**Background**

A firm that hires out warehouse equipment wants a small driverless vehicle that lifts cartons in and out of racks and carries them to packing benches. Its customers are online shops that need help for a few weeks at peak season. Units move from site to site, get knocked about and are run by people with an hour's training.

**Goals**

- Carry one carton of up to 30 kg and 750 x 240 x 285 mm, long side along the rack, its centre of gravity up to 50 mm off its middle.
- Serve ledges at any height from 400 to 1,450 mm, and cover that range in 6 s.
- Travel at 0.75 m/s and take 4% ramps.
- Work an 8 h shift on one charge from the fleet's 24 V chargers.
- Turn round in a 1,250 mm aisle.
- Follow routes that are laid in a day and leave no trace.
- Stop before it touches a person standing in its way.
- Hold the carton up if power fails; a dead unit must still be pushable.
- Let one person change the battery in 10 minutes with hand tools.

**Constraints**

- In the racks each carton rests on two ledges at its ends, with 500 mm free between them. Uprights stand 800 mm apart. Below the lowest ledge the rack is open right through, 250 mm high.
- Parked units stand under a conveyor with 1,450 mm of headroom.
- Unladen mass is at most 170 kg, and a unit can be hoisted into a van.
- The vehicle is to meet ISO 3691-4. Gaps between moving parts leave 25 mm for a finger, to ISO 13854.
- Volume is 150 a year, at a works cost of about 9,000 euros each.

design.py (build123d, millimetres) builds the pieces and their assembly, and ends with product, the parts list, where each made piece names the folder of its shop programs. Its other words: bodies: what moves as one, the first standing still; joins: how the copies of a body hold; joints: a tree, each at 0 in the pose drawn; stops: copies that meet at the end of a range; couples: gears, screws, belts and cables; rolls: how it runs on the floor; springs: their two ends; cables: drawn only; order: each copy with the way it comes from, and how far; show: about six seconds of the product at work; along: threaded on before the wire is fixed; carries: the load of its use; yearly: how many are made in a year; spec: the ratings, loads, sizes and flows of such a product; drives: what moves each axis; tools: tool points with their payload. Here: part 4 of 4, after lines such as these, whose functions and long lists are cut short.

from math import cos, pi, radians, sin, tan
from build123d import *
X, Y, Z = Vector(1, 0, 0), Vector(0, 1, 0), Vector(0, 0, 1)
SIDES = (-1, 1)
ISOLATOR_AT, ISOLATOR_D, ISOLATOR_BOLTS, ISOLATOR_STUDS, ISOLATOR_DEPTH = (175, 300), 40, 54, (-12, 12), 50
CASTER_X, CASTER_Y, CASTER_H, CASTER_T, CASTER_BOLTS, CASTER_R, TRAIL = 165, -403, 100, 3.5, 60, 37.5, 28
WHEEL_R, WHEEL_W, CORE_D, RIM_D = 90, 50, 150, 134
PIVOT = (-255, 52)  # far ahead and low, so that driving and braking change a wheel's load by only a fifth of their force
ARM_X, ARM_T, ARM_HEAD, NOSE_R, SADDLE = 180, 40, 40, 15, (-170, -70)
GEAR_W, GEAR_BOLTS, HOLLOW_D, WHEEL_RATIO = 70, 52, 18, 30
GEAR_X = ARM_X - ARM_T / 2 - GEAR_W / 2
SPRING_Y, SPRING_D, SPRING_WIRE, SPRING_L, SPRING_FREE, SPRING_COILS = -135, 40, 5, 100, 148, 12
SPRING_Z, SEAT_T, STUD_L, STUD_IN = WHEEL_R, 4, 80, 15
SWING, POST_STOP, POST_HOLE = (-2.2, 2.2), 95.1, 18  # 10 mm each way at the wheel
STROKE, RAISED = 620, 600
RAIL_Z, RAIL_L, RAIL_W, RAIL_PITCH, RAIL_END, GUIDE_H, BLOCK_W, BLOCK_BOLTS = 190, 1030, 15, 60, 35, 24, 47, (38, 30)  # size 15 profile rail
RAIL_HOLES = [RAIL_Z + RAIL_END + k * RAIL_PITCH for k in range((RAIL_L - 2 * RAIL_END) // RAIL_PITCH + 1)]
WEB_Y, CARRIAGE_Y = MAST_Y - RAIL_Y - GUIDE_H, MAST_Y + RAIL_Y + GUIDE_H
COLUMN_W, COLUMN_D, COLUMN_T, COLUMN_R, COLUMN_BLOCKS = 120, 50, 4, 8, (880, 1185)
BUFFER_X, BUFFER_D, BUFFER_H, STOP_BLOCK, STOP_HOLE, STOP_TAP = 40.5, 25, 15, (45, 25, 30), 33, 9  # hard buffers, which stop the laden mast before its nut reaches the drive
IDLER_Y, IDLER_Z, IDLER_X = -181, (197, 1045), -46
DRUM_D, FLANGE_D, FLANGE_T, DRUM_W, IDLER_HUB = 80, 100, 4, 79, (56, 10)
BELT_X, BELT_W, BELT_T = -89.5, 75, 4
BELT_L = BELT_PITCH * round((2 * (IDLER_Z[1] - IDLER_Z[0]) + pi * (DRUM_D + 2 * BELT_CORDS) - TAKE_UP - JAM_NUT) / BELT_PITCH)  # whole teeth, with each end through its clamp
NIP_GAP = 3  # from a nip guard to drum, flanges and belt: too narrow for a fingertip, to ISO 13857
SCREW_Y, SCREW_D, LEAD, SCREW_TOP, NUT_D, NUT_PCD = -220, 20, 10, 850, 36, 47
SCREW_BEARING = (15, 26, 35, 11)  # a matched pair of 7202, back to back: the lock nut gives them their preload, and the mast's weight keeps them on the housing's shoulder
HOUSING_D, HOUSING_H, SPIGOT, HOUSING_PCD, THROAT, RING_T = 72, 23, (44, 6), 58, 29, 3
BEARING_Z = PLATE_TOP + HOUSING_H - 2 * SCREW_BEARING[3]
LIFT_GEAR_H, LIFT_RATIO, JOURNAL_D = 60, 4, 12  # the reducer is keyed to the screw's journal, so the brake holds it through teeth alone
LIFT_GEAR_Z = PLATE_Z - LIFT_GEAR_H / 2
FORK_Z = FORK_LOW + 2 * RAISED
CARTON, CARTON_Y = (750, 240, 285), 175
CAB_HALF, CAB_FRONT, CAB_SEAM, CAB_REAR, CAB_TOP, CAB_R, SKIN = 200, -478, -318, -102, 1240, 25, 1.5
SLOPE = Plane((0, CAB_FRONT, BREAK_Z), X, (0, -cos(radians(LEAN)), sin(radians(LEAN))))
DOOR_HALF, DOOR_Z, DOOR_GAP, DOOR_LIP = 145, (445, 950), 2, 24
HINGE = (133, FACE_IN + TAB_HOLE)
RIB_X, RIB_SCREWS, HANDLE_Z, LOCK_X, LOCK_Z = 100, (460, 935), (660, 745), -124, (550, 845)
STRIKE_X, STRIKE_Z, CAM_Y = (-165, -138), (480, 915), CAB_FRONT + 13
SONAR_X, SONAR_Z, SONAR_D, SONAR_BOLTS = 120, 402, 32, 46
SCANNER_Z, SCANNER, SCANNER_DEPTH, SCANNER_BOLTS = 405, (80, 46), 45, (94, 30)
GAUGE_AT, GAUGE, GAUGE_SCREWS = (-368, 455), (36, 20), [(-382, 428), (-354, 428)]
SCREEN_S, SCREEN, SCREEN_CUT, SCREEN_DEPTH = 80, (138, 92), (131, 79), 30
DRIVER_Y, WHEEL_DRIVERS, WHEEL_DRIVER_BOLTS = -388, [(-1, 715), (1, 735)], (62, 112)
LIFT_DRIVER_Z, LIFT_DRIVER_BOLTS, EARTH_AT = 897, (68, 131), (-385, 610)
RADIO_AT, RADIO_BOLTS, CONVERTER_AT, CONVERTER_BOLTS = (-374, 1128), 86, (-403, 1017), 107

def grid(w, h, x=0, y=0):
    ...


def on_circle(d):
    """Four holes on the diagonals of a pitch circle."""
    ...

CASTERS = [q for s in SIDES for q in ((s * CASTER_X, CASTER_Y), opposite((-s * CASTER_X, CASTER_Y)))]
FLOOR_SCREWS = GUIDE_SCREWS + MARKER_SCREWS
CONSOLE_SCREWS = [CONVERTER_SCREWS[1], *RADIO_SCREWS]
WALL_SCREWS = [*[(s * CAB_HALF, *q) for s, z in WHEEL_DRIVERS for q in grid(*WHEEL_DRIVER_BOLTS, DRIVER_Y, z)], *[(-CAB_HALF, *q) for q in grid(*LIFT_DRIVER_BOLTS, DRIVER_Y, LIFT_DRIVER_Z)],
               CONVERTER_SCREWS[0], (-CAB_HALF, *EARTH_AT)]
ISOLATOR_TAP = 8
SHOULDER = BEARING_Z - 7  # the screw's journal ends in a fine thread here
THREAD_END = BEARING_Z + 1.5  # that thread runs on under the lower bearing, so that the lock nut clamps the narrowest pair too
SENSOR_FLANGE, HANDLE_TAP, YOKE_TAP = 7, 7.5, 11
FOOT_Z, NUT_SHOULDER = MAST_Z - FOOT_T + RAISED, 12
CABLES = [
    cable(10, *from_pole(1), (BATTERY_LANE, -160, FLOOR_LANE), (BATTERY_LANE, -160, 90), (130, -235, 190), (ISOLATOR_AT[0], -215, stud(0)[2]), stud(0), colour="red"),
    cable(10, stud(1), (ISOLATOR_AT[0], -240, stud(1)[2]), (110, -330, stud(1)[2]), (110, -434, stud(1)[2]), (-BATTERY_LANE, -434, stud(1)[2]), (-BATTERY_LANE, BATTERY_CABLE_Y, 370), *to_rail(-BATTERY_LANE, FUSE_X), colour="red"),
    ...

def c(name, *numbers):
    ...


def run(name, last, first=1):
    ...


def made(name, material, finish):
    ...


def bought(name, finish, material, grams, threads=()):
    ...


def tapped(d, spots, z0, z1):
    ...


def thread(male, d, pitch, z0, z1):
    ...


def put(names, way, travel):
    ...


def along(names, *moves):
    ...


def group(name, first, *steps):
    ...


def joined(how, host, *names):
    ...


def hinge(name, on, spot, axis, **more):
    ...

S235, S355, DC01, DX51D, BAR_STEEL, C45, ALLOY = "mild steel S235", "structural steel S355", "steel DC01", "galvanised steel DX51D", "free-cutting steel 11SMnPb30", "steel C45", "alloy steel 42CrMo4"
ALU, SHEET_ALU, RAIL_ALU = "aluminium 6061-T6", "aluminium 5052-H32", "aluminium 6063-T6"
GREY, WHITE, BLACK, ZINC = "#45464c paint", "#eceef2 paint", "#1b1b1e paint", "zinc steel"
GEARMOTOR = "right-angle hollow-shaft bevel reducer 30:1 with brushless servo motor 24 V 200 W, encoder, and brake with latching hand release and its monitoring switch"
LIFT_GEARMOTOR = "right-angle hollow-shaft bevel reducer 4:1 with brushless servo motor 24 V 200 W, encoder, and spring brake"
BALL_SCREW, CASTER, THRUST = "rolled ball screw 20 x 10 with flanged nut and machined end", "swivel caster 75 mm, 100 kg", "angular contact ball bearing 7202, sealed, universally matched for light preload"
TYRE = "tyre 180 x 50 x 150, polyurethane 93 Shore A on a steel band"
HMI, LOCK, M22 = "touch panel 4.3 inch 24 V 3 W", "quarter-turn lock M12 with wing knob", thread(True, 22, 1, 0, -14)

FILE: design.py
MADE = [
    (S355, GREY, ("Base plate",)),
    (S235, GREY, ("Skirt", "Rear skirt", "Caster bridge", "Column", "Column head", "Lifting post", "Block seat", "Chain lug", "Side post", "Step plate", "Isolator plate", "Arch bar", "Lug", "Tab", "Stop block",
                  "Belt anchor", "Block top")),
    (S235, BLACK, ("Mast tube", "Mast foot", "Mast cap", "Idler boss", "Eye bracket", "Cell bracket")),
    (S355, BLACK, ("Fork heel", "Fork tine", "Fork blade")),
    (S235, ZINC, ("Wheel cap", "End washer", "Idler washer", "Spring seat", "Bearing ring", "Lock cam")),
    (DC01, WHITE, ("Cabinet front", "Console", "Roof", "Strike", "Hood right", "Hood left", "Hood lid", "Door", "Door rib")),
    (DX51D, ZINC, ("Panel", "Screen yoke")),
    (SHEET_ALU, GREY, ("Deck",)),
    (SHEET_ALU, "aluminium", ("Home flag", "Level flag")),
    (RAIL_ALU, "aluminium", ("Bumper rail",)),
    (RAIL_ALU, BLACK, ("Belt guard",)),
    (ALU, "aluminium", ("Swing arm", "Pivot bracket", "Idler", "Drive plate")),
    (ALU, BLACK, ("Wheel core", "Carriage plate", "Clamp pad", "Tension pad", "Nip guard")),
    (BAR_STEEL, ZINC, ("Axle spacer", "Spring post", "Idler spacer", "Drive post")),
    (C45, "blackened steel", ("Bearing housing",)),
    (ALLOY, "blackened steel", ("Axle", "Idler axle", "Pivot pin")),
    ("spring steel", "blackened steel", ("Wheel spring",)),
    ("PTFE", "white plastic", ("Slip pad",)),
    ("FR4", "green plastic", ("Controller board",)),
]
STANDARD = {
    "ISO4762 M3x8": ["Bracket screw"], "ISO4762 M4x10": ["Cell bracket screw"], "ISO4762 M4x16": ["Rail screw"], "ISO4762 M4x25": ["Cell screw"], "ISO4762 M5x8": ["Battery screw"],
    "ISO4762 M5x12": ["Block screw"], "ISO4762 M5x25": ["Seat screw", "Pad screw"], "ISO4762 M5x35": ["Clamp screw"], "ISO4762 M5x45": ["Housing screw"], "ISO4762 M6x10": ["Caster screw"], "ISO4762 M6x20": ["Post screw"],
    "ISO4762 M6x60": ["Reducer screw", "Tension screw"], "ISO4762 M6x100": ["Nip screw"], "ISO4762 M8x20": ["Fork bolt"], "ISO10642 M4x10": ["Deck screw", "Top screw"],
    "ISO7380 M3x6": ["Rib screw", "Board screw"], "ISO7380 M3x8": ["Cam screw", "Sensor screw"], "ISO7380 M3x12": ["Eye screw", "Tip screw"], "ISO7380 M4x6": ["DIN screw"],
    "ISO7380 M4x8": ["Floor screw", "Bumper screw", "Handle screw", "Hood screw", "Wall screw", "Isolator screw", "Relay screw"], "ISO7380 M4x12": ["Cap screw", "Yoke screw", "Chain screw"],
    "ISO7380 M5x8": ["Panel screw"], "ISO7380 M5x12": ["Foot screw", "Guard screw, thread lock"], "ISO7380 M6x16": ["Base screw"], "ISO7380 M8x16": ["End screw", "Spring screw"], "ISO7380 M10x16": ["Blanking screw", "Skirt screw"],
    "ISO2338 4x8": ["Nip dowel"], "ISO2338 6x16": ["Pivot dowel"], "ISO2338 8x16": ["Dowel"], "ROD M10x80": ["Spring stud"],
    "ISO7089 M3": ["Cam washer"], "ISO7089 M8": ["Fork washer"], "ISO4032 M3": ["Rib nut"],
    "ISO7040 M10": ["Spring nut"], "ISO4032 M4": ["Earth nut", "Cell nut"], "ISO4035 M6": ["Jam nut"], "ISO4035 M6x0.75": ["Antenna nut"], "ISO4035 M12x1": ["Limit nut", "Door lock nut"],
    "ISO4035 M16x1": ["Socket nut"], "NYLON M5": ["Door washer"], "CLINCH M4": ["Clinch nut", "Bumper nut", "DIN nut"], "STANDOFF M3x8": ["Standoff"], "FOOT 20x5": ["Arm pad"],
    "BEARING 6204": ["Wheel outer ring", "Wheel inner ring"], "BEARING 6005": ["Idler outer ring", "Idler inner ring"],
}
BRIGHT = ("ISO7380 M3", "ISO7380 M4", "ISO7380 M5", "ISO7380 M6", "ISO7380 M10")
UNITS = {
    "Caster plate": bought(CASTER, ZINC, "steel", 220), "Caster fork": bought(CASTER, ZINC, "steel", 200), "Caster wheel": bought(CASTER, "#8a2a22 plastic", "PA6", 130),
    "Guide sensor": bought("magnetic guide sensor 16 point 24 V 1 W, RS-485", "black plastic", "ABS", 150),
    "Marker sensor": bought("magnetic marker sensor 24 V 0.3 W", "black plastic", "ABS", 50),
    "Rack sensor": bought("coded magnetic safety sensor 24 V 0.5 W, two channels", "black plastic", "ABS", 50),
    "Isolator": bought("battery isolator switch 24 V 150 A, lockable", "#c8202c plastic", "PA6 V0", 180, tapped(4, [(s * ISOLATOR_BOLTS / 2, 0) for s in SIDES], 0, -ISOLATOR_TAP)),
    "Charge relay": bought("power relay 24 V 30 A, normally open, coil 24 V 2 W", "black plastic", "PA6 V0", 45),
    "Safety edge": bought("safety edge 30 x 43 x 400, normally closed", "black rubber", "rubber EPDM", 300),
    "Charge socket": bought("charge socket M16, 2 pole 10 A, with a pilot pin and a normally closed switch that the plug opens", "blackened steel", "brass", 20, thread(True, 16, 1, 0, -18)),
    "Battery": bought("LiFePO4 battery 25.6 V 40 Ah, 80 A, 130 A for 10 s, with protection board, thermistor and fuse", BLACK, "steel", 10500),
    "Wall bush": bought("push-in cable bush 32 x 28", "black plastic", "PA6", 2), "Grommet": bought("sleeve grommet 8 x 4.5", "black rubber", "rubber EPDM", 1),
    "Cable clip": bought("self-adhesive cable clip 3.5", "black plastic", "PA6", 1),
    "Bush": bought("flanged bronze bush 16 x 18 x 12", "bronze", "sintered bronze", 7),
    "Key": bought("parallel key DIN 6885 A 6 x 6 x 20", "steel", "steel", 5),
    "Drive reducer": bought(GEARMOTOR, "aluminium", "aluminium", 1800, tapped(6, grid(GEAR_BOLTS, GEAR_BOLTS), -GEAR_W / 2, GEAR_W / 2)),
    "Drive output": bought(GEARMOTOR, "steel", "steel", 210), "Drive stator": bought(GEARMOTOR, BLACK, "aluminium", 1100), "Drive rotor": bought(GEARMOTOR, "steel", "steel", 400),
    "Tyre": bought(TYRE, "#6e2a30 rubber", "TPU", 410), "Tyre band": bought(TYRE, "blackened steel", "steel", 380),
    "Retaining ring": {**bought("retaining ring DIN 472 47 x 1.75", "blackened steel", "spring steel", 7), "flexible": True},
    "Pin ring": {**bought("retaining ring DIN 471 16 x 1", "blackened steel", "spring steel", 1), "flexible": True},
    "Tube plug": bought("ribbed plug for tube 60 x 60 x 5", "black plastic", "LDPE", 12),
    "Rail": bought("profile rail HGR15 x 1030", "steel", "steel", 1460),
    "Guide block": bought("linear guide block HGW15CC", "steel", "steel", 170, tapped(5, grid(*BLOCK_BOLTS), GUIDE_H, GUIDE_H - 9)),
    "Lift belt": bought(f"open-ended toothed belt 5M, steel cords, 75 wide, cut to {BELT_L}", "black rubber", "TPU", 700),
    "Clamp plate": bought("toothed clamp plate for 5M belt 75 wide", BLACK, "aluminium", 100),
    "Ball screw": bought(BALL_SCREW, "steel", "steel", 1750, thread(True, 15, 1, SHOULDER, THREAD_END)),
    "Ball nut": bought(BALL_SCREW, "steel", "steel", 380),
    "Thrust outer ring": bought(THRUST, "steel", "steel", 30), "Thrust inner ring": bought(THRUST, "steel", "steel", 16),
    "Lock nut": bought("bearing lock nut M15 x 1", "blackened steel", "steel", 10, thread(False, 15, 1, 0, 5)),
    "Lift reducer": bought(LIFT_GEARMOTOR, "aluminium", "aluminium", 1100, tapped(5, on_circle(HOUSING_PCD), LIFT_GEAR_H / 2, LIFT_GEAR_H / 2 - 12)),
    "Lift output": bought(LIFT_GEARMOTOR, "steel", "steel", 230), "Lift stator": bought(LIFT_GEARMOTOR, BLACK, "aluminium", 1100), "Lift rotor": bought(LIFT_GEARMOTOR, "steel", "steel", 400),
    "Nut screw": bought("shoulder screw 5 x 12, M4", "steel", "stainless steel 304", 4, thread(True, 4, 0.7, -NUT_SHOULDER, -NUT_SHOULDER - 7)),
    "Chain end": bought("end bracket for energy chain 18 x 18", "black plastic", "PA6", 8),
    "Tip sensor": bought("photocell with background suppression 24 V 0.5 W, 50 mm, with test input", "black plastic", "ABS", 20),
    "Buffer": bought(f"polyurethane buffer {BUFFER_D} x {BUFFER_H}, 90 Shore A, with M6 stud", "black rubber", "rubber PU", 17, thread(True, 6, 1, 0, -6)),
    "Limit switch": bought("inductive proximity switch M12 24 V, 4 mm range", "chrome", "brass", 25, thread(True, 12, 1, 0, -34)),
    "Level eye": bought("reflective photocell 24 V 0.5 W", "black plastic", "ABS", 20),
    "Carton sensor": bought("diffuse photocell 24 V 1 W, 400 mm", "black plastic", "ABS", 60),
    "Carton": {**bought("carton 750 x 240 x 285", "#b39a72 paint", "card", 900), "prop": True},
    "Handle": bought("bow handle, 85 centres", "chrome", "zinc", 40, tapped(4, [(0, z - sum(HANDLE_Z) / 2) for z in HANDLE_Z], 0, HANDLE_TAP)),
    "Door pivot": bought("shoulder screw 5 x 3, M4", "steel", "stainless steel 304", 3, thread(True, 4, 0.7, -3, -7)),
    "Lock body": bought(LOCK, "chrome", "zinc", 10, thread(True, 12, 1, 0, -12)),
    "Lock barrel": bought(LOCK, "black plastic", "zinc", 12, tapped(3, [(0, 0)], CAB_FRONT - CAM_Y - 1.8, CAB_FRONT - CAM_Y + 7)),
    "Sonar": bought("ultrasonic sensor 24 V 0.5 W, 3 m", "black plastic", "ABS", 40, tapped(3, [(s * SONAR_BOLTS / 2, 0) for s in SIDES], 0, -SENSOR_FLANGE)),
    "Area sensor": bought("infrared safety area sensor 24 V 2 W, slow zone and stop zone, each on two channels", "black plastic", "ABS", 170, tapped(3, grid(*SCANNER_BOLTS), 0, -SENSOR_FLANGE)),
    "Battery gauge": bought("battery gauge 24 V 0.2 W", "#4a1820 plastic", "ABS", 25, tapped(3, [(y - GAUGE_AT[0], z - GAUGE_AT[1]) for y, z in GAUGE_SCREWS], 0, -SENSOR_FLANGE)),
    "Wheel driver": bought("servo driver 24 V 10 A, 30 A peak, CAN, with brake output, safe torque off, and safe speed limit with its select input and report output", BLACK, "aluminium", 330, tapped(4, grid(*WHEEL_DRIVER_BOLTS), 0, 9)),
    "Lift driver": bought("servo driver 24 V 10 A, 30 A peak, CAN, with brake output, safe torque off, torque limit, braking resistor and dynamic brake", BLACK, "aluminium", 430, tapped(4, grid(*LIFT_DRIVER_BOLTS), 0, 9)),
    "Converter": bought("isolated DC converter 24 V to 24 V 50 W, fused", "aluminium", "aluminium", 220, tapped(4, [(0, s * CONVERTER_BOLTS / 2) for s in SIDES], 0, 9)),
    "Radio": bought("Wi-Fi serial radio 24 V 2 W, two antennas", "grey plastic", "aluminium", 110, tapped(4, [(0, s * RADIO_BOLTS / 2) for s in SIDES], 0, 9)),
    "Touch panel": bought(HMI, "black plastic", "ABS", 230, tapped(4, [(s * 45, 0) for s in SIDES], -SCREEN_DEPTH, YOKE_TAP - SCREEN_DEPTH)),
    "Display": bought(HMI, "#8e9bb4 plastic", "glass", 20),
    "Legend plate": bought("legend plate for 22 mm buttons", "black plastic", "ABS", 2),
    "Sounder": bought("flashing sounder 22 mm 24 V 0.5 W", "#c8681c plastic", "PC", 25, M22),
    "Stop button": bought("emergency stop button 22 mm, two normally closed contacts 24 V 3 A", "#c8202c plastic", "PC", 50, M22),
    "Service socket": bought("USB panel socket 22 mm", "black plastic", "PC", 20, M22),

    "Key switch": bought("key switch 22 mm 24 V 5 A: off, run, and a sprung third position", "black plastic", "PC", 55, M22),
    "Start button": bought("mushroom push button 22 mm, two contacts 24 V 3 A", "#2f9a50 plastic", "PC", 40, M22),
    "Button nut": bought("ring nut M22 x 1", "black plastic", "PA6", 3, thread(False, 22, 1, 0, 5)),
    "Antenna": bought("swivel antenna 2.4 GHz with bulkhead thread", "black plastic", "ABS", 20, thread(True, 6, 0.75, 0, -10)),
    "Whip": bought("whip antenna 2.4 GHz on a magnet foot, with its lead", "black plastic", "ABS", 20),
    "DIN rail": bought("top-hat rail 35 x 7.5 x 260", ZINC, "steel", 90),
    "Main fuse": bought("fuse holder for top-hat rail with 80 A slow fuse, 24 V", "white plastic", "PA6 V0", 150),
    "Contactor": bought("DC contactor 24 V 125 A with mirror contact, coil 24 V 4 W", "grey plastic", "PA6 V0", 600),
    "Precharge module": bought("precharge relay with resistor 24 V 3 A, coil 24 V 1 W", "grey plastic", "PA6 V0", 80),
    "Terminal block": bought("row of terminal blocks 24 V 125 A with fused branches", "#8d9aa5 plastic", "PA6 V0", 300),
    "Safety relay": bought("configurable safety relay 24 V 4 W, 26 safe inputs, 4 safe outputs, timed muting, monitored reset", "#e0c020 plastic", "PA6 V0", 280),
}
HANDS = [(1, -1, "right"), (2, 1, "left")]
RAIL_SCREWS = len(RAIL_HOLES)


def drive_unit(n, s, hand):
    """The steps that build one drive unit and hang it in the chassis."""
    out, inner, outer = s * X, 2 * n - 1, 2 * n
    return [
        group(f"{hand} drive", c("Swing arm", n), put(c("Bush", inner), -out, 20), put(c("Bush", outer), out, 20), put(c("Retaining ring", inner), -out, 30), put(c("Retaining ring", outer), out, 30),
              put(c("Wheel outer ring", inner) + c("Wheel inner ring", inner), -out, 30), put(c("Axle spacer", n), out, 40), put(c("Wheel outer ring", outer) + c("Wheel inner ring", outer), out, 30),
              put(c("Axle", n), out, 130), put(c("Key", inner, outer), Y, 130), put([f"Drive {part}-{n}" for part in ("reducer", "output", "stator", "rotor")], -out, 100),
              put(run("Reducer screw", 4 * n, 4 * n - 3), out, 110), put(c("End washer", n), -out, 20), put(c("End screw", n), -out, 30),
              put(c("Pivot bracket", n), -Y, 50), put(c("Pivot pin", n), out, 80), put(c("Pin ring", n), -out, 20), put(c("Pivot dowel", inner, outer), -Z, 20)),
        along([f"@{hand} drive"], Z * 65, Y * 205, Z * 300, Y * 700), put(run("Base screw", 4 * n, 4 * n - 3), -Z, 30),
        put(c("Spring post", n), Z, 330), put(c("Spring screw", n), -Z, 30), put(c("Spring stud", n), Z, 200), put(c("Wheel spring", n), Z, 280), put(c("Spring seat", n), Z, 200), put(c("Spring nut", n), Z, 200),
        group(f"{hand} wheel", c("Wheel core", n), put(c("Tyre", n) + c("Tyre band", n), out, 60)), put([f"@{hand} wheel"], out, 70),
        put(c("Wheel cap", n), out, 30), put(c("End screw", 6 + n) + run("Cap screw", 4 * n, 4 * n - 3), out, 40),
    ]


def idler_unit(n):
    inner, outer = (c("Idler outer ring", k) + c("Idler inner ring", k) for k in (2 * n - 1, 2 * n))
    return [group(f"idler {n}", c("Idler", n), put(inner, X, 20), put(c("Idler spacer", n), -X, 110), put(outer, -X, 20), put(c("Idler axle", n), X, 130), put(c("Idler washer", n), -X, 10), put(c("End screw", 2 + n), -X, 30)),
            put([f"@idler {n}"], -X, 70), put(c("Idler washer", 2 + n), X, 10), put(c("End screw", 4 + n), X, 30)]


def nip_unit(n):
    """The guard slides in between its idler's flanges, and then drops onto its dowel holes."""
    pair = (2 * n - 1, 2 * n)
    return [group(f"nip guard {n}", c("Nip guard", n), put(c("Nip dowel", *pair), X, 15)),
            along([f"@nip guard {n}"], X * (0.25 - NIP_GAP), -SIDES[n - 1] * Z * 20, -X * 130), put(c("Nip screw", *pair), -X, 130)]


OUT, IN = SLOPE.z_dir, -SLOPE.z_dir
ORDER = [
    {"put": c("Base plate")}, group("skirt", c("Skirt"), put(run("Bumper nut", 4), Y, 10)), put(["@skirt"], Z, 400), group("rear skirt", c("Rear skirt"), put(run("Bumper nut", 8, 5), -Y, 10)), put(["@rear skirt"], Z, 400),
    group("rear bridge", c("Caster bridge", 2), put(run("Lifting post", 2), Z, 20)), put(c("Caster bridge"), Z, 400), put(["@rear bridge"], Z, 400),
    put(run("Side post", 2), Z, 400), put(c("Step plate") + c("Isolator plate"), Z, 400), put(run("Arch bar", 2), Z, 400), put(run("Tab", 6) + run("Tab", 12, 9), Z, 400),
    group("column", c("Column"), put(c("Column head"), Z, 50), put(run("Block seat", 2) + run("Stop block", 2) + c("Belt anchor") + c("Chain lug"), Y, 150), put(run("Lug", 4), -Y, 200), put(c("Tab", 13, 14), Z, 50)), put(["@column"], Z, 400),
    *[put([f"Caster {part}-{n}" for part in ("plate", "fork", "wheel")], -Z, 110) for n in range(1, 5)], put(run("Caster screw", 16), -Z, 110),
    put(run("Guide sensor", 2) + run("Marker sensor", 2) + c("Rack sensor"), -Z, 60), put(run("Floor screw", len(FLOOR_SCREWS)), -Z, 40), put(run("Arm pad", 2), Z, 350),
    *[step for n, way in ((1, -Y), (2, Y)) for step in (put(c("Bumper rail", n), way, 30), put(c("Grommet", n), -way, 15), put(run("Bumper screw", 4 * n, 4 * n - 3), way, 30), put(c("Safety edge", n), way, 30))],
    put(c("Charge socket"), -Y, 70), put(c("Socket nut"), Y, 30), put(c("Tube plug"), -X, 20), put(c("Tube plug", 2), X, 20), put(run("Wall bush", 2), Z, 300), put(c("Grommet", 3, 4), -Y, 20),
    put(c("Area sensor", 2), -Y, 60), put(run("Sensor screw", 14, 11), Y, 20), put(c("Skirt screw"), -X, 30), put(c("Skirt screw", 2), X, 30),
    put(c("Charge relay"), Z, 300), put(run("Relay screw", 2), Z, 300),
    put(run("Limit switch", 2), Y, 70), put(run("Limit nut", 2), Y, 60), put(c("Buffer"), Z, 100), put(c("Buffer", 2), -Z, 100),
    put(c("Eye bracket"), Y, 20), put(run("Bracket screw", 2), Y, 150), put(c("Level eye"), -X, 20), put(run("Eye screw", 2), -X, 30), put(c("Chain end"), Y, 20), put(run("Chain screw", 2), Y, 30),
    *idler_unit(1)[:1], *idler_unit(2)[:1], *nip_unit(1)[:1], *nip_unit(2)[:1],
    group("lift", c("Mast tube"), put(c("Mast foot"), -Z, 20), put(c("Mast cap"), Z, 20), put(run("Idler boss", 2), X, 70), put(c("Home flag") + run("Level flag", 2), -X, 20),
          put(c("Rail", 1), -Y, 40), put(run("Rail screw", RAIL_SCREWS), -Y, 40), put(c("Rail", 2), Y, 40), put(run("Rail screw", 2 * RAIL_SCREWS, RAIL_SCREWS + 1), Y, 40),
          put(c("Guide block", 1, 3), Z, 1050), put(c("Guide block", 2, 4), Z, 700), *idler_unit(1)[1:], *idler_unit(2)[1:], *nip_unit(1)[1:], *nip_unit(2)[1:],
          {"put": c("Lift belt"), "in_place": "wound"},
          put(c("Carriage plate"), Y, 30), put(run("Block screw", 8) + run("Dowel", 2), Y, 30), put(c("Clamp pad", 2) + c("Tension pad"), -X, 140), along(c("Clamp plate", 2, 3), -Y * 6, -X * 140),
          put(run("Clamp screw", 8, 5) + run("Pad screw", 4), -Y, 160), put(c("Jam nut", 2), -X, 140), put(c("Jam nut"), -X, 140), put(run("Tension screw", 2), Z, 300), put(c("Chain end", 2), -Y, 20), put(c("Chain screw", 3, 4), -Y, 30), put(c("Cable clip", 1, 2), Z, 20),
          put(c("Slip pad"), -Z, 20), put(c("Ball screw") + c("Ball nut"), -Z, 130), put(run("Nut screw", 4), -Z, 30), put(c("Bearing ring"), -Z, 100),
          put(c("Thrust outer ring", 2) + c("Thrust inner ring", 2), -Z, 100), put(c("Thrust outer ring") + c("Thrust inner ring"), -Z, 100), put(c("Lock nut"), -Z, 80),
          put(c("Bearing housing"), -Z, 100), put(c("Drive plate"), -Z, 80), put([f"Lift {part}-1" for part in ("reducer", "output", "stator", "rotor")], -Z, 80), put(run("Housing screw", 4), Z, 60),
          put(run("Drive post", 4), -Z, 40), put(run("Post screw", 4), Z, 30)),
    # The mast is run to the bottom before the drive's base screws are tightened, so that the nut centres the screw.
    along(["@lift"], Y * 85, Z * 1250), put(run("Seat screw", 8), -Y, 80), put(run("Base screw", 12, 9), -Z, 50),
    put(c("Clamp pad"), -X, 140), along(c("Clamp plate"), Y * 6, -X * 140), put(run("Clamp screw", 4), Y, 160),
    put(c("Belt guard"), -X, 130), put(run("Guard screw, thread lock", 2), -X, 30),
    *[step for hand in HANDS for step in drive_unit(*hand)],
    along(c("Isolator"), -Y * 30, Z * 100), put(run("Isolator screw", 2), Y, 20), put(c("Battery"), Z, 200), put(run("Battery screw", 4), Z, 200),
    group("block top", c("Block top"), put(c("Lug", 5, 6) + c("Tab", 15, 16), Z, 20)), put(["@block top"], Z, 1550), put(run("Top screw", 4), Z, 30), along(c("Deck"), Z * 20, Y * 40, Z * 180), put(run("Deck screw", 6), Z, 200),
    group("panel", c("Panel"), put(run("Standoff", 6) + run("DIN nut", 2), Y, 20), put(c("Controller board") + c("DIN rail"), -Y, 20), put(run("Board screw", 6) + run("DIN screw", 2), -Y, 20),
          put(c("Main fuse") + c("Contactor") + c("Precharge module") + c("Terminal block") + c("Safety relay"), -Y, 20)),
    put(["@panel"], -Y, 200), put(run("Panel screw", 4), -Y, 200),
    group("door", c("Door"), put(run("Door rib", 2), Y, 30), put(run("Rib screw", 4) + c("Handle"), -Y, 20), put(run("Handle screw", 2) + run("Rib nut", 4), Y, 30),
          *[put(c("Lock body", n) + c("Lock barrel", n), -Y, 50) for n in (1, 2)], put(run("Door lock nut", 2), Y, 30)),
    group("cabinet", c("Cabinet front"), put(c("Console"), Z, 50), put(c("Roof"), Z, 20), put(c("Strike") + c("Tab", 7, 8), Y, 170),
          *[along(c("Clinch nut", 2 * n - 1, 2 * n), -Y * 10, -s * X * 60, Y * 100) for n, s, hand in HANDS], put(c("Antenna"), OUT, 30), put(c("Antenna nut"), IN, 50),
          put(run("Sonar", 2) + c("Area sensor"), Y, 170), put(c("Battery gauge"), -X, 30), put(run("Sensor screw", 8), -Y, 20), put(c("Sensor screw", 9, 10), X, 20),
          put(c("Wheel driver") + c("Lift driver"), X, 40), put(c("Wheel driver", 2) + c("Converter") + c("Radio"), -X, 40),
          *[put([f"Wall screw-{n}" for n, q in enumerate(WALL_SCREWS + CONSOLE_SCREWS, 1) if q[0] * s > 0], s * X, 20) for s in SIDES], put(c("Earth nut"), X, 30),
          put(c("Touch panel") + c("Display"), OUT, 50), put(c("Screen yoke"), IN, 60), put(run("Yoke screw", 2), IN, 30), put(run("Legend plate", 5), OUT, 20),
          put(c("Sounder") + c("Stop button") + c("Service socket") + c("Key switch") + run("Start button", 2), OUT, 60), put(run("Button nut", 6), IN, 50),
          put(["@door"], -Y, 50), put(run("Door washer", 2), Y, 170), put(c("Door pivot"), Z, 20), put(c("Door pivot", 2), -Z, 20), put(run("Lock cam", 2), Y, 170), put(run("Cam washer", 2), Y, 170), put(run("Cam screw", 2), Y, 170)),
    along(["@cabinet"], Z * 45, -Y * 250), put(run("Foot screw", 2), Y, 300), put(c("Hood screw", 9, 10) + c("Blanking screw"), Z, 30),
    group("right hood", c("Hood right"), put(c("Clinch nut", 5, 6), -Z, 10)),
    group("left hood", c("Hood left"), put(c("Clinch nut", 7, 8), -Z, 10), put(c("Stop button", 2), Y, 60), put(c("Button nut", 7), -Y, 50)),
    *[along([f"@{hand} hood"], Y * 5, s * X * 200) for n, s, hand in HANDS], put(run("Hood screw", 4) + c("Hood screw", 11, 12), Y, 250), put(c("Hood lid"), Z, 650), put(run("Hood screw", 8, 5), Z, 30),
    put(c("Grommet", 6) + c("Whip"), Z, 30),
    group("fork", c("Fork heel"), put(run("Fork tine", 2), Y, 20), put(c("Fork blade"), Z, 20), put(c("Grommet", 5), Z, 20), put(run("Tip sensor", 2) + run("Cable clip", 5, 3), -Z, 30), put(run("Tip screw", 4), -Z, 30)),
    put(["@fork"], Y, 600), put(run("Fork washer", 4), Y, 620), put(run("Fork bolt", 4), Y, 620),
    put(c("Cell bracket"), Y, 620), put(run("Cell bracket screw", 2), Y, 620), put(c("Carton sensor"), Y, 620), put(run("Cell screw", 2), X, 40), put(run("Cell nut", 2), -X, 20), put(c("Carton"), Z, 320),
]

BODIES = {
    "frame": [],
    "mast": [*c("Mast tube"), *c("Mast foot"), *c("Mast cap"), *c("Home flag"), *run("Level flag", 2), *run("Rail", 2), *run("Rail screw", 2 * RAIL_SCREWS), *run("Idler boss", 2), *run("Idler axle", 2), *run("Idler spacer", 2),
             *run("Idler inner ring", 4), *run("Idler washer", 4), *run("End screw", 6, 3), *c("Lift belt"), *c("Ball nut"), *c("Slip pad"), *run("Nut screw", 4),
             *run("Nip guard", 2), *run("Nip dowel", 4), *run("Nip screw", 4), *c("Belt guard"), *run("Guard screw, thread lock", 2)],
    "carriage": [*c("Carriage plate"), *c("Guide block", 3, 4), *run("Block screw", 8), *run("Dowel", 2), *c("Clamp pad", 2), *c("Tension pad"), *c("Clamp plate", 2, 3), *run("Clamp screw", 8, 5), *run("Pad screw", 4),
                 *run("Tension screw", 2), *run("Jam nut", 2), *c("Chain end", 2), *c("Chain screw", 3, 4), *c("Fork heel"), *run("Fork tine", 2), *c("Fork blade"), *run("Fork washer", 4), *run("Fork bolt", 4), *run("Cable clip", 5), *c("Grommet", 5),
                 *run("Tip sensor", 2), *run("Tip screw", 4), *c("Cell bracket"), *run("Cell bracket screw", 2), *c("Carton sensor"), *run("Cell screw", 2), *run("Cell nut", 2), *c("Carton")],
    "screw": [*c("Ball screw"), *run("Thrust inner ring", 2), *c("Lock nut"), *c("Lift output")],
    "lift rotor": c("Lift rotor"),
    "door": [*c("Door"), *run("Door rib", 2), *run("Rib screw", 4), *run("Rib nut", 4), *c("Handle"), *run("Handle screw", 2), *run("Lock body", 2), *run("Door lock nut", 2)],
}
JOINTS = [
    {"name": "lift", "type": "slide", "on": "frame", "moves": "mast", "at": [0, WEB_Y + GUIDE_H, sum(COLUMN_BLOCKS) / 2], "axis": [0, 0, 1], "range": [-RAISED, STROKE - RAISED]},
    {"name": "carriage", "type": "slide", "on": "mast", "moves": "carriage", "at": [0, CARRIAGE_Y - GUIDE_H, FORK_Z], "axis": [0, 0, 1]},
    hinge("screw", "frame", (0, SCREW_Y, BEARING_Z + SCREW_BEARING[3]), Z), hinge("lift rotor", "frame", (0, SCREW_Y + 100, LIFT_GEAR_Z), Y),
    hinge("door", "frame", (*HINGE, sum(DOOR_Z) / 2), Z, range=[0, 95], after={"lock 1": 90, "lock 2": 90}, holds_by="hand"),
]
COUPLES = [
    {"follows": "screw", "drive": "lift", "ratio": -360 / LEAD, "between": ["Ball screw-1", "Ball nut-1"], "unit": True},
    {"follows": "lift rotor", "drive": "screw", "ratio": LIFT_RATIO, "between": ["Lift rotor-1", "Lift output-1"], "unit": True},
    {"follows": "carriage", "drive": "lift", "ratio": 1, "cable": True},
    {"follows": "idler 1", "drive": "idler 2", "between": ["Idler-1", "Idler-2"], "belt": "Lift belt-1"},
]
STOPS = [{"joint": "lift", "at": at_end, "between": ["Mast foot-1", f"Buffer-{n}"]} for n, at_end in ((1, -RAISED), (2, STROKE - RAISED))] + [{"joint": "door", "at": 0, "between": ["Door-1", "Strike-1"]}]
# Welds are MIG on the chassis, mast and fork, TIG on the cabinet, and spot welds on the strike. The tyre bands are bonded with retaining compound.
# The door's two tabs are welded with the door and its washers between them, which sets their distance.
# Screws and nuts on the skirt, drives, springs, lift, carriage, casters and door pivots are set with medium threadlocker; it is not listed as a join
JOINS = [
    *joined("weld", "Base plate-1", c("Skirt"), c("Rear skirt"), c("Column"), run("Caster bridge", 2), run("Side post", 2)),
    *joined("weld", "Skirt-1", c("Rear skirt"), c("Caster bridge"), run("Side post", 2), c("Step plate"), c("Isolator plate"), run("Arch bar", 2), c("Tab", 11, 12)),
    *joined("weld", "Rear skirt-1", c("Caster bridge", 2), run("Arch bar", 2), run("Tab", 6, 3)), *joined("weld", "Block top-1", c("Lug", 5, 6), c("Tab", 15, 16)),
    *joined("weld", "Column-1", c("Caster bridge"), c("Column head"), run("Block seat", 2), run("Lug", 4), run("Stop block", 2), c("Belt anchor"), c("Chain lug")),
    *joined("weld", "Column head-1", c("Tab", 13, 14)), *joined("weld", "Caster bridge-2", run("Lifting post", 2)),
    *joined("weld", "Step plate-1", c("Tab", 1, 9), c("Arch bar")), *joined("weld", "Isolator plate-1", c("Tab", 2, 10), c("Arch bar", 2)),
    *joined("weld", "Mast tube-1", c("Mast foot"), c("Mast cap"), run("Idler boss", 2)),
    *joined("weld", "Fork blade-1", c("Fork heel"), run("Fork tine", 2)), *joined("weld", "Fork heel-1", run("Fork tine", 2)),
    *joined("weld", "Cabinet front-1", c("Console"), c("Strike"), c("Tab", 7, 8)), *joined("weld", "Console-1", c("Roof")),
    *joined("glue", "Carriage plate-1", c("Cable clip", 1, 2)), *joined("glue", "Fork blade-1", run("Cable clip", 5, 3)), *joined("glue", "Base plate-1", run("Arm pad", 2)), *joined("glue", "Mast tube-1", c("Home flag"), run("Level flag", 2)),
    *joined("press", "Cabinet front-1", run("Clinch nut", 4)), *joined("press", "Skirt-1", run("Bumper nut", 4), c("Grommet")), *joined("press", "Rear skirt-1", run("Bumper nut", 8, 5), c("Grommet", 2)),
    *joined("press", "Column-1", c("Grommet", 3, 4)), *joined("press", "Fork blade-1", c("Grommet", 5)), *joined("press", "Hood lid-1", c("Grommet", 6)), *joined("magnet", "Roof-1", c("Whip")),
    *joined("press", "Panel-1", run("Standoff", 6), run("DIN nut", 2)), *joined("press", "Carriage plate-1", run("Dowel", 2)), *joined("press", "Belt anchor-1", run("Tube plug", 2)),
    *joined("snap", "DIN rail-1", c("Main fuse"), c("Contactor"), c("Precharge module"), c("Terminal block"), c("Safety relay")), *joined("rests", "Fork blade-1", c("Carton")),
    *joined("glue", "Touch panel-1", c("Display")),  # the panel is bought with its glass bonded in
]
# 0.64 N m x 30 x 0.85 at each wheel; 0.64 N m x 4 x 0.95 x 0.9 on a lead of 10 at the mast, which needs 1010 N.
# Stalled at its peak, the lift presses the fork up with 1.85 kN: 205 MPa in the fork and 190 in the base plate, of the 355 that both bear.
DRIVES = [{"joint": "lift", "by": ["Lift stator-1", "Lift rotor-1"], "rated": 1370, "peak": 4100, "speed": 125, "brake": True}]
SPRINGS = []
for n, s, hand in HANDS:
    arm, wheel, rotor, pair = f"{hand} arm", f"{hand} wheel", f"{hand} rotor", (2 * n - 1, 2 * n)
    BODIES |= {
        arm: [*c("Swing arm", n), *c("Bush", *pair), *c("Retaining ring", *pair), *c("Wheel outer ring", *pair), *c("Drive reducer", n), *c("Drive stator", n), *run("Reducer screw", 4 * n, 4 * n - 3)],
        wheel: [*c("Axle", n), *c("Wheel inner ring", *pair), *c("Axle spacer", n), *c("Key", *pair), *c("Drive output", n), *c("End washer", n), *c("End screw", n, 6 + n), *c("Wheel core", n), *c("Tyre", n), *c("Tyre band", n),
                *c("Wheel cap", n), *run("Cap screw", 4 * n, 4 * n - 3)],
        rotor: c("Drive rotor", n), f"idler {n}": c("Idler", n) + c("Idler outer ring", *pair), f"lock {n}": c("Lock barrel", n) + c("Lock cam", n) + c("Cam washer", n) + c("Cam screw", n),
    }
    # A level floor holds the arm at 0; it drops to its pad only in a dip, or when the vehicle is lifted.
    JOINTS += [hinge(arm, "frame", (s * ARM_X, *PIVOT), X, range=list(SWING)), hinge(wheel, arm, (s * ARM_X, 0, WHEEL_R), X), hinge(rotor, arm, (s * GEAR_X, 100, WHEEL_R), Y),
               hinge(f"idler {n}", "mast", (BELT_X, IDLER_Y, IDLER_Z[n - 1] + RAISED), X), hinge(f"lock {n}", "door", (LOCK_X, CAB_FRONT, LOCK_Z[n - 1]), Y, range=[0, 90], holds_by=c("Lock barrel", n) + c("Lock body", n))]
    COUPLES += [{"follows": rotor, "drive": wheel, "ratio": WHEEL_RATIO, "between": c("Drive rotor", n) + c("Drive output", n), "unit": True}]
    STOPS += [{"joint": arm, "at": end, "between": c("Swing arm", n) + c(stop, n)} for end, stop in zip(SWING, ("Arm pad", "Spring post"))]
    SPRINGS += [{"copy": f"Wheel spring-{n}", "from": [arm, [s * ARM_X, SPRING_Y, SPRING_Z]], "to": ["frame", [s * ARM_X, SPRING_Y, SPRING_Z + SPRING_L]]}]
    DRIVES += [{"joint": wheel, "by": c("Drive stator", n) + c("Drive rotor", n), "rated": 16, "peak": 48, "speed": 480, "brake": True}]
    JOINS += [*joined("press", f"Swing arm-{n}", c("Bush", *pair), c("Wheel outer ring", *pair)), *joined("press", f"Axle-{n}", c("Wheel inner ring", *pair)), *joined("glue", f"Wheel core-{n}", c("Tyre band", n)),
              *joined("press", f"Idler-{n}", c("Idler outer ring", *pair)), *joined("press", f"Hood {hand}-1", c("Clinch nut", 3 + 2 * n, 4 + 2 * n)), *joined("glue", f"Bumper rail-{n}", c("Safety edge", n)),
              *joined("press", f"Caster bridge-{n}", c("Wall bush", n)), *joined("press", f"Pivot bracket-{n}", c("Pivot pin", n), c("Pivot dowel", *pair)),
              *joined("snap", f"Pivot pin-{n}", c("Pin ring", n)), *joined("snap", f"Swing arm-{n}", c("Retaining ring", *pair)), *joined("press", f"Nip guard-{n}", c("Nip dowel", *pair))]
for n, (x, y) in enumerate(CASTERS, 1):
    BODIES |= {f"swivel {n}": c("Caster fork", n), f"caster {n}": c("Caster wheel", n)}
    JOINTS += [hinge(f"swivel {n}", "frame", (x, y, CASTER_H - 12), Z), hinge(f"caster {n}", f"swivel {n}", (x, y + TRAIL, CASTER_R), X)]


def lift_to(height, seconds):
    return {"move": {"lift": height - RAISED, "idler 2": (height - RAISED) * 360 / (pi * DRUM_D)}, "seconds": seconds}


product = {
    "name": "Carton-lifting AGV",
    "yearly": 150,
    "pieces": {**{name: entry for material, finish, names in MADE for one in names for name, entry in made(one, material, finish).items()},
               **{name: {"bought": standard, **({"finish": ZINC} if standard.startswith(BRIGHT) else {})} for standard, names in STANDARD.items() for name in names}, **UNITS},
    "bodies": BODIES,
    "joins": JOINS,
    "joints": JOINTS,
    "stops": STOPS,
    "couples": COUPLES,
    "springs": SPRINGS,
    "drives": DRIVES,
    "tools": [{"on": "Fork blade-1", "at": [0, CARTON_Y, FORK_Z], "payload_kg": 30}],
    "rolls": {"along": [0, -1, 0], "wheels": [[f"{hand} wheel", f"Tyre-{n}"] for n, s, hand in HANDS] + [[f"caster {n}", f"Caster wheel-{n}"] for n in range(1, 5)]},
    "cables": CABLES,
    "order": ORDER,
    "show": [{"move": {"roll": 300}, "seconds": 1}, lift_to(0, 1.8), {"move": {"roll": 900}, "seconds": 1.2}, lift_to(STROKE, 1.8), {"move": {"roll": 0}, "seconds": 1.5}, lift_to(RAISED, 0.4)],
    "carries": [{"on": ["Fork blade-1"], "newtons": 300}],
    "spec": {"grams": 140000, "volts": 24, "watts": 110, "run_hours": 8},
}
